**Hand-over note: visit to a laboratory cell leasing firm**

The customer leases tube-sorting cells to hospital laboratories. A cell comes back after two or three years and goes out again, so its arm is moved, knocked and wiped with disinfectant. The firm's own technicians repair it. They want a seven-axis collaborative arm on a pedestal, with gripper and camera. It takes sample tubes from drawers, shows them to a barcode reader and racks them, beside staff and without a fence. They need 300 a year.

**Work**
- Reach: 1200 mm from the base axis to the tool face.
- Payload: 5 kg including tooling, centred up to 100 mm in front of the tool face.
- Joint speed: up to 225°/s. The base, the roll joints and the wrist make a full turn either way.
- Return to a taught point within 0.2 mm.
- Tubes of 13 and 16 mm, with caps up to 16 mm, in square racks at 20 mm pitch.
- If power fails at rest, the arm holds its load and the tool sinks no more than 60 mm.

**Fitting in**
- Four M12 floor anchors on a 230 mm square; footprint within 320 mm square; the arm's foot stands level with the worktop, 600 mm above the floor.
- 48 V DC, with 12 A for the motors (576 W), and a two-channel safety relay.
- Tool face to ISO 9409-1-50-4-M6.
- IP54.
- Arm, pedestal and tooling together under 40 kg, so that two people can place them.
- Any joint's wearing parts and sensors changed in the cell within two hours, with hand tools.

**Money and means**
- Works cost €12,000.
- We are builders of precision drives. There is €60,000 for tooling on the whole arm, and four fitters to assemble it.

# The design

## Links that reach 1.2 m and still fold

I set 510 mm from shoulder to elbow, 440 mm to the wrist and 186 mm on to the last axis, with the tool face 108 mm from there. Neighbouring joints sit side by side, which adds steps of 155, 115 and 97 mm. Stretched out, the tool face is √((510 + 440 + 215)² + 367²) = 1221 mm from the base axis; the 215 is √(186² + 108²).

| Choice | Option | At the brief's limits | Result |
|---|---|---|---|
| Elbow | Fork, both tubes in one plane | Tubes of 95 and 70 mm need 83 mm between axes to lie side by side, and have none | Folds less far |
| | Side by side | 115 mm between axes leaves 32 mm | Taken |
| Gear | Planetary, 3' backlash | 1.1 mm of play at the tool | Fails 0.2 mm |
| | Strain wave, 100:1, hollow | No backlash to speak of, and wires pass through | Taken |
| Drives | One size for all | Three wrist joints, each 3.9 kg heavier, add 116 N m at the shoulder: 254 against 165 | Fails |
| | Seven sizes | Seven sets of gears, motors and boards | Too dear |
| | Three sizes | Two large, two medium, three small | Taken |

## What each joint has to hold

I budget 2.4 kg for each elbow joint, 1.3 kg for each wrist joint and 11 kg for everything beyond the shoulder. With the payload centre 100 mm out and the side steps turned the worst way, J2's lever is 1.25 m. It carries 5 × 9.81 × 1.25 + 11 × 9.81 × 0.71 = 138 N m.

| Axis | Weight torque, N m | Rated / peak | Brake holds at friction 0.30 |
|---|---|---|---|
| J1 base | 0 | 165 / 250 | 184 |
| J2 shoulder | 138 | 165 / 250 | 184 |
| J3 arm roll | 62 | 75 / 110 | 81 |
| J4 elbow | 59 | 75 / 110 | 81 |
| J5 forearm roll | 19 | 27 / 37 | 29 |
| J6 wrist | 17 | 27 / 37 | 29 |
| J7 tool roll | 0 | 27 / 37 | 29 |

J1 only accelerates: 165 N m on about 19 kg m², a fifth of it its own rotor seen through the gear, gives 9 rad/s². The large motor's 2.1 N m, times 100 and about 0.79 efficiency, gives the 165.

Two limits follow. At 225°/s, 165 N m takes 648 W, and the fuse passes 576. Rated torque also loads the large motor's air gap with 2.1 / (2π × 0.0295² × 0.020) = 19 kPa, and the small motor's with 23. I allow about 16 kPa for long duty in a closed housing, so rated torque is for part of a cycle.

J2's brake slips at up to 277 N m, if its linings' friction is 0.45. That tilts J1's crossed roller bearing, 70 × 100 × 13 mm, with 2 × 277 / 0.085 = 6.5 kN. The supplier must confirm its rating. The upper tube is weakest where it is bored to 91 mm: 277 N m there gives 21 N/mm², and 6061-T6 yields at about 240. Stiffness decides its size, since a 70 mm tube with the same 2.5 mm wall would bend 2.6 times as much.

## A cartridge that is built on the bench

Four fitters can't build seven different joints inside seven housings. Each drive is therefore one cartridge of gear, motor, brake and encoders, and slides into a socket of 118, 90 or 72 mm. Radial countersunk screws hold it. The large and medium drives share motor bearings, brake hub and star, and encoders.

Magnetic discs give the angles of both motor and output. I leave out joint torque sensors: seven of them don't fit a €12,000 arm. Contact has to be felt through motor current, which is coarser. At 225°/s in one joint the stretched arm would strike a person at 3.93 × 1.22 = 4.8 m/s, and with J2, J4 and J6 together its fingertips at 3.93 × (1.27 + 0.76 + 0.32) = 9.2 m/s, so a safety-rated monitor must hold it to a speed that contact tests allow, at the cost of cycle time. How it gets each joint's speed through two channels has to be worked out.

## Holding without power

A friction brake with these linings would need a coil that pulls off a 170 N spring. Instead, a small solenoid holds back a pin against 1.8 N. Without current the pin springs between the three teeth of a steel star on the motor shaft. The star slips between dry linings, so a sudden catch doesn't load the gear without limit. At the lowest friction, 0.30, the large one slips at 2 × 0.30 × 170 × 0.01807 = 1.84 N m, or 184 N m at the joint. Set 10% low, it still holds 166, over J2's 138.

The star may turn one tooth pitch before it is caught: 120° / 100 = 1.2° at the joint. J2 to J6 together, with levers to the fingertips of 1.27, 0.21, 0.76, 0.10 and 0.32 m, let them sink 56 mm before the stars are caught. The stars then slip as they stop the moving arm, which adds to that. The stars need more teeth, and each drive board a relay that shorts its motor when power fails, so that the arm sinks slowly. More than three also need a quicker pin, to find a gap at full speed; how many, and how quick, has to be worked out.

## Shells for €60,000 of tools

Seven housings an arm make 2,100 a year in five shapes, with caps in four more. Milling the shoulder housing from solid starts with a 7 kg block. Die-casting tools for nine shapes would cost several times the budget. Investment casting needs only wax dies. With two extrusion dies, that leaves at most about €5,500 a tool, less the bonding jig and machining fixtures. The housings are cast with stock on their faces, and only faces, sockets, seats and screw holes are machined.

| Pieces | Material | Process |
|---|---|---|
| Housings, caps | A356 | Investment cast, milled, powder coated |
| Output flanges, gear cases, tool flange | 7075-T6 | Turned, drilled |
| Motor cans, carriers, seal rings, collars, coupler, foot, top plate, tool head | 6061-T6 | Turned, drilled or milled |
| Bearing discs, brake hubs | C45 | Turned; hubs ground |
| Motor shafts | 42CrMo4 | Turned, ground |
| Guide tubes | 42CrMo4 | Sawn from tube, ground |
| Brake stars, pressure rings | 301 spring steel | Laser-cut |
| Arm tubes | 6061-T6 | Sawn, ends bored, powder coated |
| Column, cover strip | 6063-T6 | Extruded, sawn |
| Floor plate | 6061-T6 | Laser-cut, drilled |
| Heat plates, camera cheek | 5052-H32 | Laser-cut |
| Adapter, fingers | 6061-T6 | Milled |
| Circuit boards | FR4 | Placed, reflowed |
| Base gasket | Foam | Cut from sheet |

Gears, motors, bearings, seals, solenoids, gripper and camera are bought.

## Wires that take a full turn

Wiring on the outside would catch dirt and knocks. Power and data run from board to board through the hollow drives, as loose fine-stranded wires in PTFE liners. The short sections through J1, J6 and J7 have 300, 240 and 230 mm free, so a full turn twists them by 1200 to 1570° a metre. Service loops under the caps and in the tool head make that length. If they took none of the twist, J6's wires would see 3400° a metre of the 3440 they bear, so the fatigue test must include that case. Outside run only the gripper's short lead, at the tool, and the camera's, under straps. The camera's must go, to allow full turns, and its jacketed cable wouldn't bear the twist inside. The camera must instead evaluate its own pictures and send the results through the tool head's Ethernet socket; whether the 24 V there feeds it beside the gripper has to be checked.

## Fingers between the caps

The finger tips are V-shaped, with 2.4 mm walls. Gripping a 16 mm tube along the rack's diagonal, they pass the neighbouring caps with 1.6 mm to spare. In a full rack they may therefore open by only about 2 mm a side.

## Building and repairing it

The fitters build the gear, then the motor, and join them with tie bolts. Brake and encoders go on the back. Cartridges enter their housings, tubes are bonded to collars in a jig, and the arm grows upward from the pedestal as each wire section is drawn through. The tool head's two joints, the foot's underside and the column's ends have no seal ring and would let disinfectant in. The fitters lay them in neutral-curing silicone sealant, which is renewed whenever such a joint is opened.

Under the caps, heat plate and board lift off, and then encoders and brake, once the plug housings are off the wires that pass through their middle. That works at five joints. J3 and J5 lie across their housings, with their rear screws facing a wall close by, so those cartridges must come out. That wall must be cut down from its rim to let brake and encoders out, under a cap that reaches lower, and at J3 two of the cap's posts must move aside. How deep the cut goes and the loss of stiffness have to be worked out. At the other five joints, motor and gears can follow brake and encoders out at the back, once the tie bolts are out. At J3 and J5, and for the output bearing and its seal at any joint, the cartridge must come out with the arm parted there; how to do that in two hours is also open.

## Check against the brief

| Target | Verdict |
|---|---|
| Reach 1200 mm | Met: 1221 mm |
| 5 kg payload | Met on torque: 138 of 165 N m at J2; long holding at full stretch is left to the brake |
| 225°/s | Missed beside staff, where the monitor holds the stretched arm slower, and when lifting full load at full stretch: 138 N m takes 542 W before losses. Will the buyer accept both? |
| Full turns | Joints allow them; wire fatigue to be tested. Missed with the camera lead strapped on |
| 0.2 mm | To be tested |
| Tubes and racks | The fingers hold 9 to 16 mm; release in a full rack, with 2 mm of opening a side, to be tested |
| Sink under 60 mm | Missed at worst, with full load at full stretch: 56 mm at the fingertips before the stars are caught, and their slip adds more |
| Floor and worktop | Met: 280 mm square, anchors on 230 mm, 600 mm high |
| 48 V, 576 W | Met: 12 A fuse |
| Safety relay | Either channel drops all brakes; performance level not yet worked out |
| Staff beside it | Missed at full speed; contact forces at a slower one to be tested |
| Tool face | Met: four M6 on 50 mm, pilots of 63 and 31.5 mm, 6 mm dowel hole |
| IP54 | To be tested; the tool head's joints, the foot's underside and the column's ends rely on sealant |
| Knocks, disinfectant | Knocks to be tested; disinfectant can attack the bare outer aluminium, which must be anodised, and the blackened outer screws, which need a corrosion-proof coating |
| Under 40 kg | 34 kg budgeted; to be weighed |
| Two-hour repair | Brakes, encoders, motors and gears to be timed at five joints; missed at J3 and J5; not shown for output bearings and their seals |
| €12,000 | Not costed; bought parts and castings must be priced before release; served by three drive sizes, shared parts and no torque sensors |
| €60,000 tooling | Not costed; dies, jig and fixtures need quotes first; served by wax dies and sawn tubes |
| Four fitters | To be timed |

The model that follows doesn't yet have the stars with more teeth, their quicker pins and the relays, the camera without an outside lead, the speed monitor, the anodising and screw coating outside, or the lower walls at J3 and J5, and can't be released without them.

design.py (build123d, millimetres) builds the pieces and their assembly, and ends with product, the parts list, where each made piece names the folder of its shop programs. Its other words: bodies: what moves as one, the first standing still; joins: how the copies of a body hold; joints: a tree, each at 0 in the pose drawn; holds_by: the pair that keeps a setting, or hand, or load; couples: gears, screws, belts and cables; cables: drawn only; order: each copy with the way it comes from, and how far; show: about six seconds of the product at work; stands: false if it is held, hung or bolted down; mounted: what a wall, door or bench holds; yearly: how many are made in a year; spec: the ratings, loads, sizes and flows of such a product; drives: what moves each axis; tools: tool points with their payload; unit: two parts of one bought reducer or screw; harnesses: wires and cables with their ends, holds and runs, cut to length. Part 1 of 3:

FILE: design.py
"""Seven-axis collaborative arm, 1200 mm and 5 kg, on a pedestal, with gripper and camera for sample tubes."""
import math
from dataclasses import dataclass, replace
from functools import cache

from build123d import *


# ---------------------------------------------------------------- axes
ANGLE = {1: 39, 2: -28, 3: -8, 4: 120, 5: -4, 6: -2, 7: 24}
LIMITS = {n: (-70, 180) if n in (2, 4) else (-360, 360) for n in ANGLE}
SPEED, RATIO = 225, 100
UPPER_ARM, FOREARM, WRIST = 510, 440, 186  # J2 to J4, J4 to J6, J6 to J7
FOOT_TURN, COLUMN_TURN = 85, -73  # where the supply socket and the cover strip point
GAP = 1  # between housings that turn on each other

# ---------------------------------------------------------------- fits and threads
SLIP, SPIGOT_PLAY, BOND, PRESS, LEAD_IN = 0.04, 0.08, 0.1, 0.02, 0.5
TUBE_PRESS = 0.04  # of the steel guide tube in its aluminium flange, which grows more when hot
SNUG = 0.01  # the play of the pilots that centre the gear's mesh and the encoder discs, which are ground or fine-turned to H6/h5
PITCH = {2: 0.4, 2.5: 0.45, 3: 0.5, 4: 0.7, 5: 0.8, 6: 1, 8: 1.25}
CLEARANCE = {3: 3.4, 4: 4.5, 5: 5.5, 6: 6.6, 8: 9}
CAP_HEAD = {3: 5.5, 4: 7, 5: 8.5, 6: 10, 8: 13}  # ISO 4762
SUNK_HEAD, SUNK_BELOW = 2.24, 0.3  # ISO 10642 head, in diameters; how far it lies under a round wall
POINT = 140  # drills
NIP = 0.2  # a seat is so much shorter than its bearing, so that the screws clamp even the narrowest ring of a lot
RELIEF = 0.3  # a spigot that seats by its shoulder ends so far short of the socket's floor
EDGE_BREAK = 0.3  # on cut edges that a hand meets
# Screws carry a locking patch; those in an outer wall, and the sockets, also sealant under the head. Neither is drawn


@dataclass(frozen=True)
class Ball:
    """A sealed ball bearing, drawn as two rings."""
    name: str
    bore: float
    d: float
    w: float
    split: float


@dataclass(frozen=True)
class Core:
    """Motor bearings, guide tube, brake and encoders, which drives of two sizes can share"""
    name: str
    ball: Ball
    seal_d: float
    seal_w: float
    shaft_bore: float
    tube_ball: Ball
    tube_seal_d: float
    hub_seat: float
    hub_d: float
    clip: tuple  # DIN 471: groove, thickness, width, lug
    hub_flats: float  # across the two that drive the pressure ring
    code: tuple  # encoder disc: bore, outside, pole pitch
    star_r: float
    post_r: float
    reader_hole: float
    reader_at: tuple
    grommet: tuple  # the bore that grips the bus, the seat, and the bore that only guides it

    journal = property(lambda c: c.ball.bore)
    tube_d = property(lambda c: c.tube_ball.bore)
    tube_bore = property(lambda c: c.tube_d - 2 * TUBE_WALL)
    pin_r = property(lambda c: c.star_r + PIN_STEM / 2 + 0.5)


ARM_CORE = Core("arm", Ball("6805", 25, 37, 7, 28.8), seal_d=32, seal_w=4, shaft_bore=20, tube_ball=Ball("6702", 15, 21, 4, 16.8), tube_seal_d=21,
                hub_seat=32, hub_d=40, clip=(30.3, 1.5, 3.6, 5.2), hub_flats=30, code=(19, 34, 1.5),
                star_r=25, post_r=31, reader_hole=18, reader_at=(20, -15), grommet=(4.5, 12, 10))
WRIST_CORE = Core("wrist", Ball("6803", 17, 26, 5, 19.9), seal_d=23, seal_w=3, shaft_bore=14, tube_ball=Ball("6701", 12, 18, 4, 13.8), tube_seal_d=16,
                  hub_seat=21, hub_d=29, clip=(20, 1.2, 2.7, 4.1), hub_flats=19.8, code=(16, 29, 1.28),
                  star_r=18.5, post_r=22.5, reader_hole=14, reader_at=(16, -12), grommet=(4, 10, 8.5))


@dataclass(frozen=True)
class Deck:
    """A drive board on its heat plate. The motor's leads come up at -y, those of encoder and brake at +y, the bus at the angle `turn`"""
    name: str
    turn: float
    board_r: float
    board_w: float  # across the flats that clear the cap's bosses
    mounts: tuple
    notch: tuple  # for leads: distance from the axis, width
    bus_notch: tuple
    pad: tuple  # under the bridge: width, length, y
    sockets: tuple  # J1 onward, as the comment on the wiring names them
    arch: float  # how high the bus wires loop over the plate
    loop: tuple = ()  # the post that holds the service loop: which mount, how high
    pegs: tuple = ()  # holes for the locating pegs of sockets


SHOULDER_DECK = Deck("shoulder", 30, 54.5, 109, mounts=((21, 45), (-43, 25), (-31, -38), (31, -38)), notch=(43, 20), bus_notch=(44, 23), pad=(38, 17, -25),
                     sockets=((23, -3), (20, 17), (0, -12), (-5, 35), (6, 35), (37, 0), (17, 31)), arch=33, loop=(2, 14))
ARM_DECK = Deck("arm", 30, 42, 84, mounts=((16, 34), (-32, 19), (-24, -29), (24, -29)), notch=(32, 14), bus_notch=(31, 23), pad=(28, 11, -19.5),
                sockets=((15, -5), (13, 11), (0, -11), (-5, 25), (6, 25), (32, -7.5), (-1, 14), (24.5, 2)), arch=31)
WRIST_DECK = Deck("wrist", 45, 35.5, 59, mounts=((-13, 22), (-19, -21), (27, -9)), notch=(27, 12), bus_notch=(24, 19), pad=(28, 9, -16.5),
                  sockets=((12, -3), (11, 9), (0, -8.5), (-3, 21), (5.5, 18), (21.5, 1), (-2, 11.5)), arch=21, loop=(1, 7), pegs=((0, -12.8),))


@dataclass(frozen=True)
class Drive:
    """A joint's cartridge. z runs from the housing's mouth inward; the output flange stands out below z = 0"""
    size: int
    core: Core
    deck: Deck
    socket: float
    spigot: float
    throat: float
    lock: tuple  # radial screws: thread, length
    lock_angles: tuple
    clock: float  # first of the six axial screws
    dish: float
    web: float
    face: tuple  # axial screws into the flange: circle, thread, length
    dowel: tuple  # on the same circle: diameter, length
    ring: float
    ring_screws: tuple  # circle, count, thread
    seal: tuple  # bore, outside, width
    roller: tuple  # crossed roller bearing: bore, outside, width
    stop_d: float
    disc: tuple  # diameter, thickness
    disc_nip: float  # how far the screws draw the disc down before its hub seats on the flange
    nose: float
    boss: tuple  # flexspline's boss: diameter, thickness
    boss_screws: tuple  # circle, count, thread, length
    cup: tuple  # diameter, length
    spline: tuple  # circular spline: outside, pilot, width
    wave_w: float
    ties: tuple  # tie bolts: circle, count, thread, length
    can_d: float
    stator: tuple  # outside, bore, stack, rear and front end winding
    rotor_bore: float
    lead_r: float
    spring: tuple  # the brake's wave spring: thickness, free height, newtons as fitted
    rated: float
    peak: float
    motor_nm: float
    winding: tuple  # N m/A, and ohms when hot and mH between two leads
    grams: tuple  # gear set, crossed roller bearing, motor
    overhang: float = 0  # of the rotor's magnets, over the shaft's collar

    roller_end = property(lambda s: s.ring + s.roller[2])
    cup_start = property(lambda s: s.roller_end + s.disc[1])
    gear_end = property(lambda s: s.cup_start + s.cup[1])
    case_end = property(lambda s: s.gear_end - s.spline[2])
    front_ball = property(lambda s: s.gear_end + PILOT + SEAL_STOP + SHAFT_SEAL_W + 0.3)
    rotor_stop = property(lambda s: s.front_ball + s.core.ball.w + 2)
    stack_start = property(lambda s: s.rotor_stop - s.overhang)
    winding_end = property(lambda s: s.stack_start + s.stator[2] + s.stator[3])
    can_end = property(lambda s: s.winding_end + 1 + CARRIER_PILOT)
    back = property(lambda s: s.can_end + CARRIER)
    rear_ball = property(lambda s: s.back - LIP - WAVE_SPRING - s.core.ball.w)
    lock_z = property(lambda s: (s.ring + s.spigot) / 2)
    flange_face = property(lambda s: -GAP - s.spigot)
    wave_start = property(lambda s: s.gear_end - s.wave_w - WAVE_HUB)
    rib_r = property(lambda s: s.throat / 2 + 3.5)  # the screws in the housing's ribs
    tube_end = property(lambda s: s.back + OUTPUT_CODE_Z + CODE_HUB - LINER)
    amps = property(lambda s: round(s.motor_nm / s.winding[0], 1))


PILOT, SEAL_STOP, LIP, SHAFT_SEAL_W, WAVE_SPRING = 1.9, 0.8, 1, 4, 1
WAVE_HUB, TUBE_SEAL_W = 1.5, 3  # the wave generator's hub stands proud on both sides
CARRIER, CARRIER_PILOT, CARRIER_NOTCH = 4, 2, 13
CAN_FLOOR = 8.5  # behind the circular spline
SHAFT_COLLAR = 1.5  # high and wide; the rotor is bonded against it
CORD, CORD_DEPTH, CORD_GROOVE = 1.5, 1.2, 2  # O-rings
LAND_LEAD = 0.3  # the output seal's land runs on 1.1 past the lip before this chamfer
LAND_ROOT = 0.8  # the radius between that land and the flange's web
TUBE_WALL, LINER = 1, 0.3
# Brake, from the carrier's back. The star slips between dry linings (friction 0.38) at 2.3, 1.0 and 0.36 N m. At 0.30 the joints still hold 184, 81 and 29 N m;
# at 0.45 the gears stay under their momentary peak. The spring is pressed in by 1.7 to 2.7, so 0.15 of tolerance or wear is under 9% of its force.
# Each hub is run in on a torque gauge, and its shim picked for the slip torque within 10%.
HUB_FLANGE, SET_SCREW, SET_ANGLES, SHAFT_FLAT = (0.5, 4.5), (2.5, 5), (0, 90), 0.4
LINING, PRESSURE_T, SPRING_FIT, BRAKE_SHIM, RING_PLAY = 0.6, 0.8, 1.2, 0.3, 0.3
STAR_Z, STAR_T, STAR_TEETH, TOOTH_W = HUB_FLANGE[1] + LINING, 1.5, 3, 5  # at top speed a gap is open for 3.6 ms or more; the pin crosses the star in 3.2
PRESSURE_Z = STAR_Z + STAR_T + LINING
CLIP_Z = PRESSURE_Z + PRESSURE_T + SPRING_FIT + BRAKE_SHIM
# Encoders. Each gap holds the sensor, 0.9, and 0.4 of air, set within 0.05: the motor's by gauged shims under the reader's posts,
# the output's by sliding its disc down on a feeler and tightening the set screws.
READER_Z, READER_T, READER_SHIM, CODE_T, CODE_GAP = 15, 1, 1, 2.5, 1.3
CODE_RECESS, CODE_RIM, CODE_HUB, CODE_SCREW, CODE_SCREW_Z = 1, 1.5, 4.2, (2, 3), 2.6
CODE_POLES, CODE_TRACKS = 64, 3.6  # poles of the outer track, and how far inside it the nonius track lies
MOTOR_CODE_Z, OUTPUT_CODE_Z = READER_Z - CODE_GAP - CODE_T, READER_Z + READER_T + CODE_GAP
POST_ANGLES = (35, 145, 215)
SOLENOID_W, SOLENOID_H, SOLENOID_EAR, SOLENOID_LEG, SOLENOID_SCREW = 11, 21, 10, 5.5, (-0.5, 8.5)
PIN_FOOT, PIN_NECK, PIN_COLLAR, PIN_STEM, PIN_LONG, PIN_STROKE = 5, (6.5, 2.3), (10, 4.6), 4, 22, 2.5
DECK_Z, PLATE_T, EAR_RIM, CLINCH_D, CLINCH_H, BOARD_T, PEG_D, GROMMET_LIP = 24, 2, 3.5, 4.2, 5, 1.6, 3, 1.5

LARGE = Drive(32, ARM_CORE, SHOULDER_DECK, socket=118, spigot=15, throat=113, lock=(5, 12), lock_angles=(30, 60, 90, 120, 150, 210, 240, 270, 300, 330), clock=15,
              dish=88, web=6, face=(100, 6, 16), dowel=(6, 12), ring=5, ring_screws=(108, 12, 4), seal=(80, 90, 4), roller=(70, 100, 13), stop_d=88, disc=(80, 4), disc_nip=0.07, nose=28,
              boss=(54, 4), boss_screws=(42, 10, 6, 20), cup=(82, 42), spline=(110, 90, 20), wave_w=12, ties=(102, 12, 4, 80), can_d=110,
              stator=(94, 60, 20, 6, 6), rotor_bore=28, lead_r=39, spring=(0.6, 3, 170), rated=165, peak=250, motor_nm=2.1, winding=(0.095, 0.13, 0.15), grams=(890, 350, 900))
MEDIUM = Drive(25, ARM_CORE, ARM_DECK, socket=90, spigot=13, throat=87, lock=(4, 12), lock_angles=(30, 90, 150, 210, 270, 330), clock=0,
               dish=58, web=4, face=(74, 4, 12), dowel=(5, 10), ring=5, ring_screws=(80, 12, 3), seal=(50, 62, 4), roller=(45, 70, 10), stop_d=62, disc=(54, 3), disc_nip=0.02, nose=24,
               boss=(42, 3), boss_screws=(34, 12, 4, 16), cup=(63, 17), spline=(85, 67, 8), wave_w=7, ties=(75.5, 12, 3, 60), can_d=82,
               stator=(69, 48, 18, 3, 5), rotor_bore=28, lead_r=30.5, spring=(0.4, 3.9, 75), rated=75, peak=110, motor_nm=1.0, winding=(0.09, 0.3, 0.25), grams=(260, 150, 400), overhang=1)
SMALL = Drive(17, WRIST_CORE, WRIST_DECK, socket=72, spigot=12, throat=67, lock=(3, 10), lock_angles=(30, 90, 150, 210, 270, 330), clock=0,
              dish=46, web=4, face=(53, 3, 10), dowel=(4, 8), ring=4, ring_screws=(63, 6, 3), seal=(37, 47, 3), roller=(30, 55, 10), stop_d=46, disc=(38, 3), disc_nip=0.02, nose=16,
              boss=(29, 2), boss_screws=(22, 10, 3, 12), cup=(44, 13), spline=(62, 48, 6), wave_w=6, ties=(56, 8, 3, 45), can_d=62,
              stator=(50, 32, 10, 3, 3), rotor_bore=19, lead_r=21.5, spring=(0.25, 2.9, 38), rated=27, peak=37, motor_nm=0.35, winding=(0.085, 1.7, 0.56), grams=(110, 120, 110))
# At 3750 rpm the motors give 37.3, 35.3 and 33.4 V. With rated current in a hot winding of ten pole pairs they ask 42.3, 40.2 and 41.4 V
# of the 44 that cable and bridge leave. They take 22, 11 and 4.1 A rated, and 34, 17 and 5.6 A at the joints' peak torques.
# The motor of J3 and J4 is tooth-wound, with the coils' links at the front. Its rotor fills the room between the bearings to 1 mm a side;
# its air gap carries 16 kPa at rated torque, and 13 with the payload far out.
DRIVE = {1: LARGE, 2: LARGE, 3: MEDIUM, 4: MEDIUM, 5: SMALL, 6: SMALL, 7: SMALL}
ACROSS = {3: -90, 5: 45}  # these drives lie in their housing's branch, with the bearing carrier turned so far; the others lie in its barrel
LOOPED = {1: 4.5, 6: 4, 7: 2}  # these turn fully round a short bus, which has a service loop under the cap: its clamp's bore


@dataclass(frozen=True)
class Dome:
    """A cap; its origin is the middle of its slanted rim."""
    name: str
    d: float
    high: float
    corner: float
    wall: float
    slant: float
    seat: float  # the screw bosses' ends, under the top
    screws: tuple  # their angle from the branch, and their length


@dataclass(frozen=True)
class Tee:
    """A housing: the barrel along z from its face at z = 0, the branch along x."""
    name: str
    drive: Drive
    cap: Dome
    d: float
    bore: float
    branch_d: float
    h: float  # face to the branch's axis
    b: float  # barrel's axis to the branch's face
    cap_z: float
    ledge_w: float  # the two ribs that carry the heat plate
    ear_w: float  # the plate's ears on them
    lap: float = 5  # how far the barrel reaches into the cap
    mouth: float = 0  # where the barrel's socket begins

    ledge_z = property(lambda t: t.mouth + t.drive.back + DECK_Z)
    post_z = property(lambda t: t.cap_z + t.cap.high - t.cap.seat)


CROTCH, POST_W, CAP_BOSS, CAP_THREAD, CAP_RECESS, STRIP = 2, 9, 8.5, 6, 6, (4, 1.5)
CORD_LEAD = 15  # degrees, where an O-ring enters out of sight
GASKET = (142, 130, 3)  # this and the strips are foam, squeezed by a third
NECK_D = 126  # the base housing's neck inside the foot
BASE = Tee("Base", LARGE, Dome("Base", 138, 17.5, 5, 3, 9.5, 41, (75, 40)), 138, 130, 126, h=73, b=81, cap_z=128.5, ledge_w=40, ear_w=20, lap=-2, mouth=-32)
SHOULDER = Tee("Shoulder", LARGE, Dome("Shoulder", 136, 76, 40, 3, 21, 48, (32, 30)), 128, 120, 126, h=73, b=77, cap_z=114, ledge_w=22, ear_w=20)
ELBOW = Tee("Elbow", MEDIUM, Dome("Elbow", 108, 52, 29, 3, 21, 29, (32, 16)), 100, 92, 96, h=57, b=63, cap_z=88, ledge_w=34, ear_w=20)
WRIST_TEE = Tee("Wrist", SMALL, Dome("Wrist", 86, 41, 23, 2, 21, 27, (70, 16)), 80, 73, 78, h=48, b=66, cap_z=74, ledge_w=35, ear_w=14)
HAND = replace(WRIST_TEE, name="Hand", h=61, b=WRIST - WRIST_TEE.b, cap_z=87, mouth=13)
TEE = {1: BASE, 2: SHOULDER, 3: ELBOW, 4: ELBOW, 5: WRIST_TEE, 6: WRIST_TEE, 7: HAND}


@dataclass(frozen=True)
class Limb:
    """A tube, bonded to a flared collar at its root and a plain one at its tip."""
    name: str
    root: Tee
    tip: Tee
    length: float
    d: float
    flare: float
    tip_d: float
    tip_long: float
    web: float
    hole: float  # in the tip collar's web, for the bus
    straps: tuple  # distance from the root's axis, and the cable's angle round the tube

    start = property(lambda s: s.root.b + s.flare)
    face = property(lambda s: s.length - s.tip.b - GAP)
    tube = property(lambda s: s.face - s.tip_long - s.start)
    bored = property(lambda s: s.d - 2 * END_WALL)
    plug = property(lambda s: s.bored - 2 * BOND)


LIMB_WALL, END_WALL, LAP, PLUG_WALL = 2.5, 2, 20, 2.4
UPPER = Limb("Upper arm", SHOULDER, ELBOW, UPPER_ARM, d=95, flare=20, tip_d=97, tip_long=24, web=5, hole=60, straps=((119, -20), (418, 60)))
LOWER = Limb("Forearm", ELBOW, WRIST_TEE, FOREARM, d=70, flare=18, tip_d=77, tip_long=22, web=4, hole=40, straps=((112, 245), (342, 265)))
STRAP_W, STRAP_T, STRAP_LAP, CAMERA_CABLE = 15, 1.5, (-75, -15), 3

# ---------------------------------------------------------------- pedestal and foot
PEDESTAL = 600
FLOOR_PLATE, FLOOR_T, ANCHOR_SPAN, ANCHOR_D = 280, 12, 230, 14
COLUMN_D, COLUMN_WALL, PORT_CIRCLE, PORT_BOSS, TOP_T = 172, 4, 142, 15, 12
COLUMN_H = PEDESTAL - FLOOR_T - TOP_T
CHANNEL_W, CHANNEL_X, CHANNEL_SLOT = 36, 78, (2.5, 41)
FOOT_D, FOOT_TOP, FOOT_H, FOOT_SKIRT = 162, 136, 72, 20
FOOT_CIRCLE, RECESS_Z, RECESS_W, RECESS_R = 148, 23, 22, 78
FOOT_ROOM, FOOT_WEB, FOOT_HOLE, DOWEL_CIRCLE, DOWEL = 116, 7, 70, 140, (6, 12)
DOWEL_DEPTH, DOWEL_SLOT = 8, 8  # the foot has a hole for one dowel, and a slot so long for the other
INLET_Z, INLET_ANGLES, EARTH_AT, CLAMP_AT = 10, (0, -20), (30, 30), (40, -14)  # supply and control socket
CLAMP_BORE, CLAMP_W, CLAMP_T, CLAMP_REACH = LOOPED[1], 8, 1, 8  # a P-clip

# ---------------------------------------------------------------- tool head: z runs from J7's output face toward the tool
HEAD_D, HEAD_END, HEAD_ROOM, HEAD_WEB, HEAD_HOLE, HEAD_CIRCLE = 78, 36, 62, 4, 24, 71
PORT_Z, PORT_ANGLES, BUTTON_ANGLE = 14.5, (0, 45, 80, 115), 150
TOOL_BOARD_D, TOOL_BOARD_HOLE, TOOL_BOARD_Z, TOOL_POSTS, TOOL_POST_R = 58, WRIST_CORE.grommet[1], 11, (200, 320), 17
TOOL_PLUG_R, TOOL_BUS_ANGLE, TOOL_LOOP_POST, TOOL_ARCH = 16, 270, 7, 30
FLANGE_T, FLANGE_SPIGOT, FLANGE_Z = 5, 3, 47
FLANGE_SCREWS = (30, 90, 150, 210, 280, 330)  # one is out of step, so that the flange goes on one way only
ISO_PILOT, ISO_CIRCLE, ISO_RECESS, ISO_DEPTH = 63, 50, 31.5, 6  # ISO 9409-1-50-4-M6
ADAPTER_D, ADAPTER_Z, ADAPTER_T, ARM_END, ARM_W = 68, 43, 9, 62, 23
ADAPTER_BORE = ISO_PILOT + SLIP
CHEEK_T, CHEEK_SCREWS = 3, (49, 57)
GRIPPER_Z = ADAPTER_Z + ADAPTER_T
GRIPPER_D, GRIPPER_WAIST, GRIPPER_NOSE, GRIPPER_LONG, GRIPPER_SEAT = 65, 42, 53, 100, 27
NAME_PLATE, JAW_RAILS = (18, 9, 20, 2.5), (30, 5, 4, 24)  # wide, high, z, deep; across both, wide, high, long
JAW_W, JAW_T, JAW_LONG, JAW_Y, STROKE = 17, 6, 19, 15, 10
FINGER_LONG, FINGER_T, FINGER_SCREWS, VEE, VEE_START = 32, 5, (6, 14), 6, 26  # the vee takes tubes of 9 to 16 on its flanks
TIP_LONG, TIP_WALL = 22, 2.4  # the tips follow the vee, and go between 16 mm caps that stand 20 apart
CAMERA, CAMERA_AT, CAMERA_TILT, CAMERA_SCREWS = 36, (75, 69), 32, ((-12, -13), (4, -13))


# ================================================================ sketch and hole helpers
class Round(float):
    """A corner's radius, where a plain number is a chamfer."""


def half_section(*corners):
    """The sketch that is revolved about Z, from corners (diameter, z) or (diameter, z, chamfer or Round)."""
    with BuildSketch(Plane.XZ) as section:
        with BuildLine():
            Polyline([(d / 2, z) for d, z, *_ in corners], close=True)
        make_face()
        for d, z, size in (c for c in corners if len(c) == 3):
            corner = section.vertices().sort_by_distance((d / 2, z, 0))[0]
            fillet(corner, size) if isinstance(size, Round) else chamfer(corner, size)
    return section.sketch


def ring_section(bore, outside, start, end):
    return half_section((bore, start), (outside, start), (outside, end), (bore, end))


def polar(radius, angle, z=0):
    return (radius * math.cos(math.radians(angle)), radius * math.sin(math.radians(angle)), z)


def circle_of(diameter, count, z, first=0):
    return [polar(diameter / 2, first + 360 * k / count, z) for k in range(count)]


UP, DOWN = (0, 0, 1), (0, 0, -1)
STANDING = (Align.CENTER, Align.CENTER, Align.MIN)


@dataclass(frozen=True)
class Drilling:
    """A hole from `at` along `way`; depth is that of its full diameter."""
    at: tuple
    way: tuple
    d: float
    depth: float
    through: bool = True
    tap: float = 0
    pitch: float = 0
    tap_depth: float = 0
    sink: float = 0
    reamed: bool = False


def clear(at, way, thread, depth, sink=0):
    return Drilling(at, way, CLEARANCE[thread], depth, sink=sink)


def tapped(at, way, thread, depth, through=False, pitch=None):
    """depth: the wall, or how far the screw goes into a blind hole."""
    pitch = pitch or PITCH[thread]
    more = 0 if through else 2 * pitch
    return Drilling(at, way, round(thread - pitch, 1 if thread >= 3 else 2), depth + 2 * more, through, thread, pitch, depth + more)


def reamed(at, way, d, depth, through=False):
    return Drilling(at, way, d, depth, through, reamed=True)


@cache
def hole_shape(hole):
    wide, end = hole.tap or hole.d, hole.depth + (0.8 if hole.through else 0)
    mouth = [(hole.sink, 0), (wide, (hole.sink - wide) / 2)] if hole.sink else [(wide, 0)]
    if hole.through:
        floor = [(wide, end), (0, end)]
    else:
        step = [(wide, hole.tap_depth), (hole.d, hole.tap_depth)] if hole.tap else []
        floor = [*step, (hole.d, end), (0, end + hole.d / 2 / math.tan(math.radians(POINT / 2)))]
    with BuildPart() as cutter:
        revolve(half_section((0, 0), *mouth, *floor))
    return cutter.part


def drill(holes):
    """Cuts the holes in the part that is being built."""
    add([hole_shape(replace(h, at=(), way=())).moved(Plane(h.at, z_dir=h.way).location) for h in holes], mode=Mode.SUBTRACT)


def lock_threads(s, z, bore=0, turn=0):
    """The radial threads in a spigot: through to its bore, or else blind."""
    depth = (s.socket - bore) / 2 if bore else s.lock[1] - 3.5
    return [tapped(polar(s.socket / 2, a + turn, z), polar(-1, a + turn), s.lock[0], depth, bool(bore)) for a in s.lock_angles]


def face_places(s, z, mirrored=False):
    return circle_of(s.face[0], 6, z, -s.clock if mirrored else s.clock)


def dowel_place(s, z, mirrored=False):
    return polar(s.face[0] / 2, (15 - s.clock) * (1 if mirrored else -1), z)


def ring_places(s, z):
    return circle_of(*s.ring_screws[:2], z, 15 * (s is not SMALL))


def boss_places(s, z):
    return circle_of(*s.boss_screws[:2], z)


def tie_places(s, z):
    return circle_of(*s.ties[:2], z, 180 / s.ties[1])


def post_places(c, z):
    return [polar(c.post_r, a, z) for a in POST_ANGLES]


def mount_places(d, z):
    return [(x, y, z) for x, y in d.mounts]


def ear_places(s, z, turn=0):
    return circle_of(2 * s.rib_r, 2, z, 90 + turn)


def cap_angles(t):
    return [half + side * t.cap.screws[0] for half in (0, 180) for side in (-1, 1)]


def cap_places(t, z):
    return [polar(t.drive.rib_r, a, z) for a in cap_angles(t)]


def solenoid_places(c, z):
    return [(side * SOLENOID_SCREW[1], -c.pin_r - SOLENOID_SCREW[0], z) for side in (1, -1)]


def grommet_place(s, side, z=0):
    """In the heat plate's middle (side 0), or at its rim, left or right."""
    seat = s.core.grommet[1]
    return point(Rot(0, 0, s.deck.turn), (abs(side) * (s.deck.bus_notch[0] + seat / 2 - 2), side * (seat / 2 + GROMMET_LIP), z))


def slanted(z, slant):
    return Plane((0, 0, z), x_dir=Vector(1, 0, 0).rotate(Axis.Y, -slant), z_dir=Vector(UP).rotate(Axis.Y, -slant))


def branch_mouth(t):
    """z inward along the branch, x toward the cap."""
    return Plane((t.b, 0, t.h), x_dir=UP, z_dir=(-1, 0, 0)).location


def point(frame, p):
    return tuple((frame * Pos(*p)).position)


def direction(frame, v):
    return tuple((frame * Pos(*v)).position - frame.position)


# ================================================================ housings and caps
def lock_holes(t, in_branch):
    s = t.drive
    mouth, outside = (branch_mouth(t), t.branch_d) if in_branch else (Pos(0, 0, t.mouth), NECK_D if t.mouth < 0 else t.d)
    return [clear(point(mouth, polar(outside / 2, a, s.lock_z)), direction(mouth, polar(-1, a)), s.lock[0], (outside - s.socket) / 2,
                  SUNK_HEAD * s.lock[0] + 2 * SUNK_BELOW) for a in s.lock_angles]


def housing_skin(t, stock=0):
    """The housing's outside before its rim is cut, with stock on its two faces if it is the casting."""
    neck = [(0, t.mouth - stock), (NECK_D, t.mouth - stock), (NECK_D, 0, Round(1)), (t.d, 0)] if t.mouth < 0 else [(0, -stock), (t.d, -stock)]
    with BuildPart() as skin:
        revolve(half_section(*neck, (t.d, 2 * t.cap_z), (0, 2 * t.cap_z)).rotate(Axis.Z, 180))
        with BuildSketch(Plane.YZ):
            with Locations((0, t.h)):
                Circle(t.branch_d / 2)
        extrude(amount=t.b + stock)
        fillet([e for e in skin.edges() if e.geom_type not in (GeomType.LINE, GeomType.CIRCLE)], CROTCH)
    return skin.part


def barrel_room(t):
    """The cored barrel: a land behind the socket, then the full bore"""
    land, start = max(t.mouth + t.drive.spigot + 3, 2), min(t.mouth, 0) - 5
    widened = land + t.bore - t.drive.throat
    return half_section((0, start), (t.drive.throat, start), (t.drive.throat, land), (t.bore, widened), (t.bore, 2 * t.cap_z), (0, 2 * t.cap_z)).rotate(Axis.Z, 180)


def housing_ribs(t, outside, stock=0):
    """They run up the barrel's wall and past its rim. Two ledges carry the heat plate; the cap stands on the same ledges, or on four posts.
    The radii at their roots are left off"""
    with BuildPart() as ribs:
        Box(t.ledge_w, 2 * t.d, t.ledge_z + stock, align=STANDING)
        if t.post_z > t.ledge_z:
            with Locations([Rot(0, 0, a) * Pos(t.drive.rib_r, 0) for a in cap_angles(t)]):
                Box(2 * POST_W, POST_W, t.post_z + stock, align=STANDING)
        revolve(ring_section(t.drive.throat + 1, outside, 1, 2 * t.cap_z), mode=Mode.INTERSECT)
    return ribs.part


def barrel_core(t, ribs=None):
    """The room inside the barrel and over its rim."""
    with BuildPart() as core:
        Cylinder(t.d / 2 + 3, 2 * t.cap_z, align=STANDING)
        split(bisect_by=slanted(t.cap_z + t.lap, t.cap.slant), keep=Keep.TOP)
        revolve(barrel_room(t))
        if ribs:
            add(ribs, mode=Mode.SUBTRACT)
    return core.part


def rib_holes(t):
    return [tapped(p, DOWN, 3, CAP_THREAD) for p in ear_places(t.drive, t.ledge_z) + cap_places(t, t.post_z)]


def socket_section(s, skirt=0):
    """A socket with its lead-in; a skirt before it runs clear of the output flange."""
    if skirt:
        mouth = [(0, -skirt), (s.socket + GAP, -skirt), (s.socket + GAP, 0), (s.socket, GAP / 2 / math.tan(math.radians(CORD_LEAD)))]
    else:
        mouth = [(0, 0), (s.socket + 2 * LEAD_IN, 0), (s.socket, LEAD_IN)]
    return half_section(*mouth, (s.socket, s.spigot), (0, s.spigot))


def make_housing(t):
    s = t.drive
    with BuildPart() as housing:
        add(housing_skin(t))
        add(barrel_core(t, housing_ribs(t, t.d + 2)), mode=Mode.SUBTRACT)
        with BuildSketch(Plane(branch_mouth(t))):
            Circle(s.throat / 2)
        extrude(amount=t.b, mode=Mode.SUBTRACT)
        revolve(Pos(0, 0, t.mouth) * socket_section(s, max(t.mouth, 0)), mode=Mode.SUBTRACT)
        revolve(branch_mouth(t) * socket_section(s), Axis((0, 0, t.h), (1, 0, 0)), mode=Mode.SUBTRACT)
        drill(lock_holes(t, False) + lock_holes(t, True) + rib_holes(t))
    return housing.part


def dome_section(cap, inset):
    return half_section((0, -cap.d), (cap.d - 2 * inset, -cap.d), (cap.d - 2 * inset, cap.high - inset, Round(cap.corner - inset)), (0, cap.high - inset))


def cap_bosses(t):
    """A cap that laps over its barrel has them webbed to its wall."""
    with BuildPart() as bosses:
        with BuildSketch(Plane.XY.offset(t.cap.high - t.cap.seat)):
            with Locations([Rot(0, 0, a) * Pos(t.drive.rib_r, 0) for a in cap_angles(t)]):
                Circle(CAP_BOSS / 2)
                if t.lap > 0:
                    Rectangle(CAP_BOSS, CAP_BOSS, align=(Align.MIN, Align.CENTER))
        extrude(amount=t.cap.seat)
        revolve(dome_section(t.cap, t.cap.wall / 2), mode=Mode.INTERSECT)
    return bosses.part


def cap_holes(t):
    grip = t.cap.screws[1] - CAP_THREAD
    return [clear(p, DOWN, 3, grip) for p in cap_places(t, t.cap.high - t.cap.seat + grip)]


def make_cap(t):
    with BuildPart() as cap:
        revolve(dome_section(t.cap, 0))
        revolve(dome_section(t.cap, t.cap.wall), mode=Mode.SUBTRACT)
        split(bisect_by=slanted(0, t.cap.slant), keep=Keep.TOP)
        add(cap_bosses(t))
        with Locations([h.at for h in cap_holes(t)]):
            Cylinder(CAP_RECESS / 2, t.cap.seat, align=STANDING, mode=Mode.SUBTRACT)
        drill(cap_holes(t))
    return cap.part


def make_base_gasket():
    with BuildPart() as gasket:
        with BuildSketch():
            Circle(GASKET[0] / 2)
            Circle(GASKET[1] / 2, mode=Mode.SUBTRACT)
        extrude(amount=GASKET[2])
    return gasket.part


# ================================================================ the drives' made pieces
def output_flange_holes(s):
    """All are blind, so that none passes the seals by."""
    reach = s.boss_screws[3] - s.boss[1] - s.disc[1]
    return ([tapped(p, DOWN, s.boss_screws[2], reach) for p in boss_places(s, s.roller_end - NIP)]
            + [tapped(p, UP, s.face[1], s.face[1] + 3) for p in face_places(s, s.flange_face)]
            + [reamed(dowel_place(s, s.flange_face), UP, s.dowel[0], s.dowel[1] / 2 + 1)] + lock_threads(s, -GAP - s.lock_z))


def make_output_flange(s):
    c, outside, end = s.core, s.socket - SPIGOT_PLAY, s.cup_start + s.boss[1] - 0.5
    way, seat, floor, journal = c.tube_bore, c.tube_d - SNUG - TUBE_PRESS, -GAP - s.web, s.roller[0] + PRESS / 2
    with BuildPart() as flange:
        revolve(half_section((s.dish, s.flange_face, LEAD_IN), (outside, s.flange_face, LEAD_IN), (outside, -GAP), (s.seal[0], -GAP, Round(LAND_ROOT)),
                             (s.seal[0], s.ring, LAND_LEAD), (journal, s.ring), (journal, s.roller_end - NIP, LEAD_IN), (s.nose - SLIP, s.roller_end - NIP), (s.nose - SLIP, end, 0.3),
                             (seat, end, 0.3), (seat, -LINER), (way, -LINER), (way, floor, Round(4)), (s.dish, floor, Round(1))))
        revolve(ring_section(s.socket - 2 * CORD_DEPTH, s.socket, -GAP - 2 * CORD_GROOVE, -GAP - CORD_GROOVE), mode=Mode.SUBTRACT)
        drill(output_flange_holes(s))
    return flange.part


def seal_ring_holes(s):
    return [clear(p, UP, s.ring_screws[2], s.ring, SUNK_HEAD * s.ring_screws[2]) for p in ring_places(s, 0)]


def make_seal_ring(s):
    """The seal is pressed home against the shoulder, which places its lip on the land."""
    outside, rebate, (_, seat, deep) = s.socket - 0.1, s.socket - 2 * CORD_DEPTH, s.seal
    with BuildPart() as ring:
        revolve(half_section((seat, 0, LEAD_IN), (outside, 0), (outside, s.ring - CORD_GROOVE), (rebate, s.ring - CORD_GROOVE), (rebate, s.ring),
                             (seat - 2 * LIP, s.ring), (seat - 2 * LIP, deep), (seat, deep)))
        drill(seal_ring_holes(s))
    return ring.part


def gear_case_holes(s):
    reach = s.ties[3] - (s.back - s.case_end)
    return ([tapped(p, UP, s.ring_screws[2], s.ring) for p in ring_places(s, s.ring + NIP)] + [tapped(p, DOWN, s.ties[2], reach) for p in tie_places(s, s.case_end)]
            + lock_threads(s, s.lock_z, s.roller[1]))


def make_gear_case(s):
    outside, stop_end = s.socket - SPIGOT_PLAY, s.cup_start - 0.5
    with BuildPart() as case:
        revolve(half_section((s.roller[1], s.ring + NIP, LEAD_IN), (outside, s.ring + NIP), (outside, s.spigot, LEAD_IN), (s.spline[0], s.spigot), (s.spline[0], s.case_end, 0.3),
                             (s.spline[1], s.case_end, 0.2), (s.spline[1], stop_end), (s.stop_d, stop_end), (s.stop_d, s.roller_end), (s.roller[1], s.roller_end)))
        drill(gear_case_holes(s))
    return case.part


def bearing_disc_holes(s):
    return [clear(p, DOWN, s.boss_screws[2], s.disc[1]) for p in boss_places(s, s.disc[1])]


def make_bearing_disc(s):
    """Its rim clamps the bearing's inner ring and its hub seats on the flange, so that the flexspline's boss stays flat.
    Hubs are turned in grades of 0.02, and the disc is picked for how far the ring stands over the flange."""
    hub, proud = s.roller[0] - 2 * LEAD_IN, NIP - s.disc_nip
    with BuildPart() as disc:
        revolve(half_section((s.nose, -proud, 0.3), (hub, -proud), (s.roller[0], 0), (s.disc[0], 0, 0.3), (s.disc[0], s.disc[1], LEAD_IN), (s.nose, s.disc[1])))
        drill(bearing_disc_holes(s))
    return disc.part


def motor_can_holes(s):
    """They are drilled from both ends."""
    return [clear(p, way, s.ties[2], (s.can_end - s.gear_end) / 2) for z, way in ((s.can_end, DOWN), (s.gear_end, UP)) for p in tie_places(s, z)]


def winding_room(s):
    """The ring-shaped pocket round the front bearing's boss: bore, outside, floor, mouth."""
    return s.core.ball.d + 4, s.stator[0] - 2, s.gear_end + CAN_FLOOR, s.front_ball + s.core.ball.w


def make_motor_can(s):
    c, seat, seal_z = s.core, s.stator[0] + SLIP, s.gear_end + PILOT + SEAL_STOP
    _, room, _, boss_end = winding_room(s)
    with BuildPart() as can:
        revolve(half_section((s.spline[1], s.gear_end, 0.2), (s.can_d, s.gear_end, 0.3), (s.can_d, s.can_end, 0.3), (seat, s.can_end, 0.3), (seat, s.stack_start),
                             (room, s.stack_start), (room, boss_end), (c.ball.d + SLIP / 2, boss_end, LEAD_IN), (c.ball.d + SLIP / 2, s.front_ball), (c.seal_d, s.front_ball, 0.3),
                             (c.seal_d, seal_z), (c.journal + 2, seal_z), (c.journal + 2, s.gear_end + PILOT), (s.spline[1], s.gear_end + PILOT)))
        revolve(ring_section(*winding_room(s)), mode=Mode.SUBTRACT)
        drill(motor_can_holes(s))
    return can.part


def carrier_holes(s):
    c, thick = s.core, CARRIER + CARRIER_PILOT
    return ([clear(p, UP, s.ties[2], CARRIER) for p in tie_places(s, -CARRIER)] + [reamed((0, -c.pin_r, -thick), UP, PIN_FOOT, thick, True)]
            + [tapped(p, UP, 3, thick, True) for p in post_places(c, -thick) + solenoid_places(c, -thick)])


def carrier_notch(s):
    """The way out for the motor's leads."""
    with BuildSketch() as notch:
        with Locations((0, s.lead_r - 3)):
            RectangleRounded(CARRIER_NOTCH, s.can_d / 2 - s.lead_r + 10, 3.5, align=(Align.CENTER, Align.MIN))
    return notch.sketch


def make_bearing_carrier(s):
    c, pilot, inner, nose = s.core, s.stator[0] + SLIP - SNUG, -CARRIER - CARRIER_PILOT, s.rear_ball - s.back
    with BuildPart() as carrier:
        revolve(half_section((c.ball.d, nose, LEAD_IN), (c.ball.d + 5, nose), (c.ball.d + 5, inner), (pilot, inner, 0.3), (pilot, -CARRIER), (s.can_d, -CARRIER),
                             (s.can_d, 0, 0.3), (c.ball.d - 4, 0), (c.ball.d - 4, -LIP), (c.ball.d, -LIP)))
        extrude(carrier_notch(s), amount=inner, mode=Mode.SUBTRACT)
        drill(carrier_holes(s))
    return carrier.part


def shaft_seats(s):
    """The ground seats of wave generator, front bearing, rear bearing and brake hub: diameter, from, to."""
    c, stop = s.core, s.gear_end + WAVE_HUB
    journal, step = c.journal + PRESS / 2, s.rear_ball + c.ball.w
    return ((c.journal - 1 + PRESS, s.wave_start + TUBE_SEAL_W + 0.3, stop), (journal, stop, s.front_ball + c.ball.w),
            (journal, s.rear_ball, step), (c.journal - SNUG, step, s.back + HUB_FLANGE[1]))


def make_motor_shaft(s, stock=0):
    (wave, start, stop), (journal, _, shoulder), _, (hub, step, end) = ((d + stock, *span) for d, *span in shaft_seats(s))
    c, seat, collar, collar_z = s.core, s.rotor_bore - SLIP, s.rotor_bore + 2 * SHAFT_COLLAR, s.rotor_stop - SHAFT_COLLAR
    with BuildPart() as shaft:
        revolve(half_section((c.shaft_bore, start), (wave, start, 0.3), (wave, stop), (journal, stop, 0.2), (journal, shoulder), (seat, shoulder),
                             (seat, collar_z), (collar, collar_z), (collar, s.rotor_stop), (seat, s.rotor_stop), (seat, s.rear_ball, 0.3), (journal, s.rear_ball),
                             (journal, step), (hub, step + 0.3), (hub, end, 0.3), (c.shaft_bore, end)))
        with Locations([Rot(0, 0, a) * Pos(c.journal / 2 - SHAFT_FLAT, 0, s.back + HUB_FLANGE[0]) for a in SET_ANGLES]):  # for the brake hub's set screws
            Box(1, c.journal, STAR_Z, align=(Align.MIN, Align.CENTER, Align.MIN), mode=Mode.SUBTRACT)
    return shaft.part


def brake_hub_holes(c):
    return [tapped(polar(c.hub_d / 2, a, sum(HUB_FLANGE) / 2), polar(-1, a), SET_SCREW[0], (c.hub_d - c.journal) / 2, True) for a in SET_ANGLES]


def hub_seats(c):
    """The ground seat of star and encoder disc, and the ground bores for shaft and bearing: diameter, from, to."""
    end = MOTOR_CODE_Z + CODE_RECESS
    return (c.hub_seat, HUB_FLANGE[1], end), (c.journal, -LIP - WAVE_SPRING, STAR_Z), (c.tube_ball.d, end - c.tube_ball.w, end)


def make_brake_hub(c, stock=0):
    """Its end holds the guide tube's bearing and centres the motor's encoder disc."""
    (seat, face, end), (bore, start, stop), (ball, floor, _) = hub_seats(c)
    with BuildPart() as hub:
        revolve(half_section((bore - stock, start, 0.3), (bore + 2.5, start), (bore + 2.5, HUB_FLANGE[0]), (c.hub_d, HUB_FLANGE[0]), (c.hub_d, face), (seat + stock, face),
                             (seat + stock, end, 0.3), (ball - stock, end, 0.3), (ball - stock, floor), (c.code[0], floor), (c.code[0], stop), (bore - stock, stop)))
        revolve(ring_section(c.clip[0], c.hub_d, CLIP_Z - 0.1, CLIP_Z + c.clip[1]), mode=Mode.SUBTRACT)  # DIN 471; the spring shears the short collar beyond it with under 2 N/mm2
        with Locations([Rot(0, 0, a) * Pos(c.hub_flats / 2, 0, STAR_Z + STAR_T) for a in (90, 270)]):
            Box(c.hub_d, c.hub_d, end, align=(Align.MIN, Align.CENTER, Align.MIN), mode=Mode.SUBTRACT)
        drill(brake_hub_holes(c))
    return hub.part


def make_brake_star(c):
    with BuildPart() as star:
        with BuildSketch():
            Circle(c.hub_d / 2)
            with PolarLocations(0, STAR_TEETH):
                Rectangle(c.star_r + 1, TOOTH_W, align=(Align.MIN, Align.CENTER))
            Circle(c.star_r, mode=Mode.INTERSECT)
            fillet(vertices(), 1)
            Circle((c.hub_seat + RING_PLAY) / 2, mode=Mode.SUBTRACT)
        extrude(amount=STAR_T)
    return star.part


def make_pressure_ring(c):
    """It carries the second lining and slides on the hub's flats, so that no torque passes through spring and circlip."""
    with BuildSketch() as bore:
        Circle((c.hub_seat + RING_PLAY) / 2)
        Rectangle(c.hub_d, c.hub_flats + 0.2, mode=Mode.INTERSECT)
    with BuildPart() as ring:
        with BuildSketch():
            Circle(c.hub_d / 2)
            add(bore.sketch, mode=Mode.SUBTRACT)
        extrude(amount=PRESSURE_T)
    return ring.part


def make_guide_tube(s):
    """Each end is tapered for the seal's lip and the press fits."""
    d, bore, end = s.core.tube_d - SNUG, s.core.tube_bore, s.tube_end
    with BuildPart() as tube:
        revolve(half_section((bore, 0), (d - 0.6, 0), (d, 0.8), (d, end - 0.8), (d - 0.6, end), (bore, end)))
    return tube.part


def notches(notch, *angles):
    with BuildSketch() as cuts:
        with Locations([Rot(0, 0, a) * Pos(notch[0], 0) for a in angles]):
            RectangleRounded(*notch, 2, align=(Align.MIN, Align.CENTER))
    return cuts.sketch


def make_heat_plate(t):
    """Its ears lie on the housing's ledges, with thermal paste."""
    s, d, seat = t.drive, t.drive.deck, t.drive.core.grommet[1]
    with BuildPart() as plate:
        with BuildSketch():
            Rectangle(t.ear_w, 2 * t.d, rotation=d.turn)
            Circle(s.rib_r + EAR_RIM, mode=Mode.INTERSECT)
            Circle(s.rib_r - CAP_BOSS / 2 - 0.5)
            add(notches(d.notch, 90, 270), mode=Mode.SUBTRACT)
            with Locations([Pos(grommet_place(s, side)) * Rot(0, 0, d.turn) * Pos(seat, 0) for side in (1, -1)]):
                SlotCenterToCenter(2 * seat, seat, mode=Mode.SUBTRACT)
            Circle(seat / 2, mode=Mode.SUBTRACT)
        extrude(amount=PLATE_T)
        with Locations(mount_places(d, PLATE_T)):
            Hole(CLINCH_D / 2)
        with Locations(ear_places(s, PLATE_T, d.turn)):
            Hole(CLEARANCE[3] / 2)
    return plate.part


def make_drive_board(s):
    d = s.deck
    with BuildPart() as board:
        with BuildSketch():
            Circle(d.board_r)
            if d.board_w < 2 * d.board_r:
                Rectangle(3 * d.board_r, d.board_w, rotation=d.turn, mode=Mode.INTERSECT)
            add([notches(d.notch, 90, 270), notches(d.bus_notch, d.turn)], mode=Mode.SUBTRACT)
            Circle(s.core.grommet[1] / 2 + 0.5, mode=Mode.SUBTRACT)
        extrude(amount=BOARD_T)
        with Locations(mount_places(d, BOARD_T)):
            Hole(1.6)
        for peg in d.pegs:
            with Locations((*peg, BOARD_T)):
                Hole(PEG_D / 2)
    return board.part


def make_encoder_board(c):
    x, y, _ = post_places(c, 0)[0]
    with BuildPart() as board:
        with BuildSketch():
            RectangleRounded(round(2 * x) + 8, round(2 * y) + 8, 4)
            with Locations((0, SOLENOID_W / 2 + 1 - c.pin_r)):
                RectangleRounded(SOLENOID_W + 1, 10, 0.8, align=(Align.CENTER, Align.MAX), mode=Mode.SUBTRACT)
            Circle(c.reader_hole / 2, mode=Mode.SUBTRACT)
        extrude(amount=READER_T)
        with Locations(post_places(c, READER_T)):
            Hole(1.6)
    return board.part


# ================================================================ limbs
def root_collar_holes(limb):
    s = limb.root.drive
    return lock_threads(s, -s.lock_z, s.socket - 16)

def make_root_collar(limb):
    """It seats on the housing's mouth alone."""
    s, bore, end = limb.root.drive, limb.plug - 2 * PLUG_WALL, limb.flare + LAP
    start = RELIEF - s.spigot
    with BuildPart() as collar:
        revolve(half_section((s.socket - 16, start, 1), (s.socket - SPIGOT_PLAY, start, LEAD_IN), (s.socket - SPIGOT_PLAY, 0), (limb.root.branch_d, 0, EDGE_BREAK),
                             (limb.root.branch_d, 3, Round(2)), (limb.d + 1, limb.flare - 3, Round(5)), (limb.d + 1, limb.flare, EDGE_BREAK), (limb.plug, limb.flare),
                             (limb.plug, end, LEAD_IN), (bore, end, 1), (bore, limb.flare - 9), (s.socket - 16, 2)))
        revolve(ring_section(s.socket - 2 * CORD_DEPTH, s.socket, -2 * CORD_GROOVE, -CORD_GROOVE), mode=Mode.SUBTRACT)
        drill(root_collar_holes(limb))
    return collar.part


def make_tube(limb):
    """Both ends are bored for the collars."""
    end, bore, step = limb.tube, limb.d - 2 * LIMB_WALL, LAP + 1
    with BuildPart() as tube:
        revolve(half_section((limb.bored, 0, LEAD_IN), (limb.d, 0), (limb.d, end), (limb.bored, end, LEAD_IN),
                             (limb.bored, end - step), (bore, end - step - 1), (bore, step + 1), (limb.bored, step)))
    return tube.part


def tip_collar_holes(limb):
    s = limb.tip.drive
    return [clear(p, UP, s.face[1], limb.web) for p in face_places(s, s.spigot, True)] + [reamed(dowel_place(s, s.spigot, True), UP, s.dowel[0], limb.web, True)]


def make_tip_collar(limb):
    s, bore, end = limb.tip.drive, limb.plug - 2 * PLUG_WALL, limb.tip_long + LAP
    waist = [(limb.tip_d - 2, s.spigot + 1)] if limb.tip_d - 2 > limb.d else []
    with BuildPart() as collar:
        revolve(half_section((s.socket, 0, LEAD_IN), (limb.tip_d, 0, LEAD_IN), (limb.tip_d, 3), (limb.tip_d - 2, 4), *waist, (limb.d, limb.tip_long), (limb.plug, limb.tip_long),
                             (limb.plug, end, LEAD_IN), (bore, end, 1), (bore, s.spigot + limb.web), (limb.hole, s.spigot + limb.web, 1), (limb.hole, s.spigot, 1),
                             (s.socket, s.spigot)))
        drill(tip_collar_holes(limb))
    return collar.part


def wrist_coupler_holes():
    return [h for side, turn in ((1, 0), (-1, 90)) for h in lock_threads(SMALL, side * SMALL.lock_z, SMALL.socket - 14, turn)]


def make_wrist_coupler():
    """Joins the branches of J6 and J7 from inside, and seats on the floor of J7's socket alone"""
    s, bore, start = SMALL, SMALL.socket - 14, RELIEF - SMALL.spigot
    with BuildPart() as coupler:
        revolve(half_section((bore, start, 1), (s.socket - SPIGOT_PLAY, start, LEAD_IN), (s.socket - SPIGOT_PLAY, s.spigot, LEAD_IN), (bore, s.spigot, 1)))
        for start in (CORD_GROOVE, -2 * CORD_GROOVE):
            revolve(ring_section(s.socket - 2 * CORD_DEPTH, s.socket, start, start + CORD_GROOVE), mode=Mode.SUBTRACT)
        drill(wrist_coupler_holes())
    return coupler.part


# ================================================================ foot and pedestal
FOOT_SEAT = FOOT_H + GAP + BASE.mouth + LARGE.flange_face
FOOT_CEILING = FOOT_SEAT - FOOT_WEB


def foot_holes():
    return ([clear(p, UP, 8, RECESS_Z) for p in circle_of(FOOT_CIRCLE, 4, 0, 45)] + [reamed((0, DOWEL_CIRCLE / 2, 0), UP, DOWEL[0], DOWEL_DEPTH)]
            + [clear(p, UP, LARGE.face[1], FOOT_WEB) for p in face_places(LARGE, FOOT_CEILING)] + [reamed(dowel_place(LARGE, FOOT_CEILING), UP, LARGE.dowel[0], FOOT_WEB, True)]
            + [tapped((*p, FOOT_CEILING), UP, 4, FOOT_WEB, True) for p in (EARTH_AT, CLAMP_AT)]
            + [Drilling(polar(FOOT_D / 2, a, INLET_Z), polar(-1, a), 11, (FOOT_D - FOOT_ROOM) / 2 + 1, False, 12, 1, 12) for a in INLET_ANGLES])


def foot_recesses():
    with BuildSketch(Plane.XY.offset(RECESS_Z)) as recesses:
        with PolarLocations(RECESS_R + RECESS_W / 2, 4, 45):
            SlotCenterToCenter(RECESS_W, RECESS_W)
    return recesses.sketch


def foot_slot():
    """It points at the dowel hole: the second dowel only clocks the foot, whatever their distance."""
    with BuildSketch() as slot:
        with Locations((0, -DOWEL_CIRCLE / 2)):
            SlotOverall(DOWEL_SLOT, DOWEL[0] + SLIP, rotation=90)
    return slot.sketch


def make_foot():
    s, well = LARGE, NECK_D + 2 * GAP
    with BuildPart() as foot:
        revolve(half_section((FOOT_ROOM, 0, LEAD_IN), (FOOT_D, 0, 1), (FOOT_D, FOOT_SKIRT, Round(30)), (FOOT_TOP, FOOT_H, EDGE_BREAK), (well, FOOT_H, LEAD_IN), (well, FOOT_SEAT + s.spigot),
                             (s.socket, FOOT_SEAT + s.spigot, 1), (s.socket, FOOT_SEAT), (FOOT_HOLE, FOOT_SEAT, 1), (FOOT_HOLE, FOOT_CEILING, Round(3)), (FOOT_ROOM, FOOT_CEILING)))
        extrude(foot_recesses(), amount=FOOT_H, mode=Mode.SUBTRACT)
        extrude(foot_slot(), amount=DOWEL_DEPTH, mode=Mode.SUBTRACT)
        drill(foot_holes())
    return foot.part


def top_plate_holes():
    turn = FOOT_TURN - COLUMN_TURN
    return ([clear(p, DOWN, 8, TOP_T, SUNK_HEAD * 8 + 2 * SUNK_BELOW) for p in circle_of(PORT_CIRCLE, 4, TOP_T, 45)]
            + [tapped(p, DOWN, 8, TOP_T, True) for p in circle_of(FOOT_CIRCLE, 4, TOP_T, turn + 45)]
            + [reamed(p, DOWN, DOWEL[0], TOP_T, True) for p in circle_of(DOWEL_CIRCLE, 2, TOP_T, turn + 90)])


def make_top_plate():
    with BuildPart() as plate:
        revolve(half_section((FOOT_HOLE, 0, LEAD_IN), (COLUMN_D, 0, 1), (COLUMN_D, TOP_T, Round(4)), (FOOT_HOLE, TOP_T, LEAD_IN)))
        drill(top_plate_holes())
    return plate.part


def column_section():
    inside = COLUMN_D / 2 - COLUMN_WALL
    with BuildSketch() as hollow:
        Circle(inside)
        with Locations((CHANNEL_X - COLUMN_WALL, 0)):
            Rectangle(COLUMN_D, CHANNEL_SLOT[1] + 2 * COLUMN_WALL, align=(Align.MIN, Align.CENTER), mode=Mode.SUBTRACT)
        with PolarLocations(PORT_CIRCLE / 2 + PORT_BOSS / 2, 4, 45):
            SlotCenterToCenter(PORT_BOSS, PORT_BOSS, mode=Mode.SUBTRACT)
        fillet([v for v in hollow.vertices() if abs(math.hypot(v.X, v.Y) - inside) < 0.01], 1.5)
    with BuildSketch() as section:
        Circle(COLUMN_D / 2)
        add(hollow.sketch, mode=Mode.SUBTRACT)
        with Locations((CHANNEL_X, 0)):
            Rectangle(COLUMN_D, CHANNEL_W, align=(Align.MIN, Align.CENTER), mode=Mode.SUBTRACT)
            Rectangle(*CHANNEL_SLOT, align=(Align.MIN, Align.CENTER), mode=Mode.SUBTRACT)
        with PolarLocations(PORT_CIRCLE / 2, 4, 45):
            Circle(3.4, mode=Mode.SUBTRACT)  # screw ports, at the core size of M8
    return section.sketch


def column_holes():
    return [tapped(p, way, 8, 20) for z, way in ((0, UP), (COLUMN_H, DOWN)) for p in circle_of(PORT_CIRCLE, 4, z, 45)]


def make_column():
    with BuildPart() as column:
        extrude(column_section(), amount=COLUMN_H)
        for z, inward in ((0, 1), (COLUMN_H, -1)):  # the turned chamfers, which run out over the channel
            revolve(half_section((COLUMN_D - 2 * EDGE_BREAK, z), (COLUMN_D + 2 * EDGE_BREAK, z), (COLUMN_D + 2 * EDGE_BREAK, z + inward * 2 * EDGE_BREAK)), mode=Mode.SUBTRACT)
        drill(column_holes())
    return column.part


def cover_strip_section():
    with BuildSketch() as section:
        with Locations((CHANNEL_X + 0.2, 0)):
            Rectangle(COLUMN_D, CHANNEL_W - 3, align=(Align.MIN, Align.CENTER))
            Rectangle(CHANNEL_SLOT[0] - 0.4, CHANNEL_SLOT[1] - 0.4, align=(Align.MIN, Align.CENTER))
            Rectangle(5, CHANNEL_W - 8, align=(Align.MIN, Align.CENTER), mode=Mode.SUBTRACT)
        Circle(COLUMN_D / 2, mode=Mode.INTERSECT)
    return section.sketch


def make_cover_strip():
    with BuildPart() as strip:
        extrude(cover_strip_section(), amount=COLUMN_H)
    return strip.part


def floor_plate_outline():
    with BuildSketch() as outline:
        RectangleRounded(FLOOR_PLATE, FLOOR_PLATE, 25)
        with GridLocations(ANCHOR_SPAN, ANCHOR_SPAN, 2, 2):
            Circle(ANCHOR_D / 2, mode=Mode.SUBTRACT)
    return outline.sketch


def floor_plate_holes():
    return [clear(p, UP, 8, FLOOR_T, SUNK_HEAD * 8 + 2 * SUNK_BELOW) for p in circle_of(PORT_CIRCLE, 4, 0, 45)]


def make_floor_plate():
    with BuildPart() as plate:
        extrude(floor_plate_outline(), amount=FLOOR_T)
        chamfer(plate.edges().filter_by(Plane.XY), EDGE_BREAK)
        drill(floor_plate_holes())
    return plate.part


# ================================================================ tool head and tooling
def tool_post_places(z):
    return [polar(TOOL_POST_R, a, z) for a in TOOL_POSTS]


def flange_screw_places(z):
    return [polar(HEAD_CIRCLE / 2, a, z) for a in FLANGE_SCREWS]


def tool_head_holes():
    dowel_at = point(Rot(0, 0, 180), dowel_place(SMALL, 0, True))
    return ([clear(p, UP, 3, HEAD_WEB) for p in face_places(SMALL, 0, True)] + [tapped(p, UP, 3, HEAD_WEB + FLANGE_SPIGOT, True) for p in tool_post_places(-FLANGE_SPIGOT)]
            + [tapped(p, DOWN, 3, 7) for p in flange_screw_places(HEAD_END)] + [reamed(dowel_at, UP, SMALL.dowel[0], HEAD_WEB, True)]
            + [tapped(polar(HEAD_D / 2, a, PORT_Z), polar(-1, a), 8, (HEAD_D - HEAD_ROOM) / 2, True, 1) for a in (*PORT_ANGLES, BUTTON_ANGLE)])


def make_tool_head():
    pilot, boss = SMALL.dish - SPIGOT_PLAY, SMALL.socket - 2
    with BuildPart() as head:
        revolve(half_section((HEAD_HOLE, -FLANGE_SPIGOT, 1), (pilot, -FLANGE_SPIGOT, LEAD_IN), (pilot, 0), (boss, 0), (boss, GAP), (HEAD_D, GAP, LEAD_IN), (HEAD_D, HEAD_END, LEAD_IN),
                             (HEAD_ROOM, HEAD_END, LEAD_IN), (HEAD_ROOM, HEAD_WEB), (HEAD_HOLE, HEAD_WEB, 1)))
        drill(tool_head_holes())
    return head.part


def make_tool_board():
    with BuildPart() as board:
        with BuildSketch():
            Circle(TOOL_BOARD_D / 2)
            Circle(TOOL_BOARD_HOLE / 2, mode=Mode.SUBTRACT)
        extrude(amount=BOARD_T)
        with Locations(tool_post_places(BOARD_T)):
            Hole(1.6)
    return board.part


def tool_flange_holes():
    face = FLANGE_Z - HEAD_END
    return ([clear(p, DOWN, 3, FLANGE_T, SUNK_HEAD * 3) for p in flange_screw_places(FLANGE_T)]
            + [tapped(p, DOWN, 6, 8) for p in circle_of(ISO_CIRCLE, 4, face, 45)] + [reamed((ISO_CIRCLE / 2, 0, face), DOWN, DOWEL[0], 7)])


def make_tool_flange():
    face, spigot = FLANGE_Z - HEAD_END, HEAD_ROOM - SPIGOT_PLAY
    with BuildPart() as flange:
        revolve(half_section((0, -FLANGE_SPIGOT), (spigot, -FLANGE_SPIGOT, LEAD_IN), (spigot, 0), (HEAD_D, 0, LEAD_IN), (HEAD_D, FLANGE_T), (ISO_PILOT - SLIP, FLANGE_T),
                             (ISO_PILOT - SLIP, face, LEAD_IN), (ISO_RECESS, face, LEAD_IN), (ISO_RECESS, face - ISO_DEPTH), (0, face - ISO_DEPTH)))
        drill(tool_flange_holes())
    return flange.part
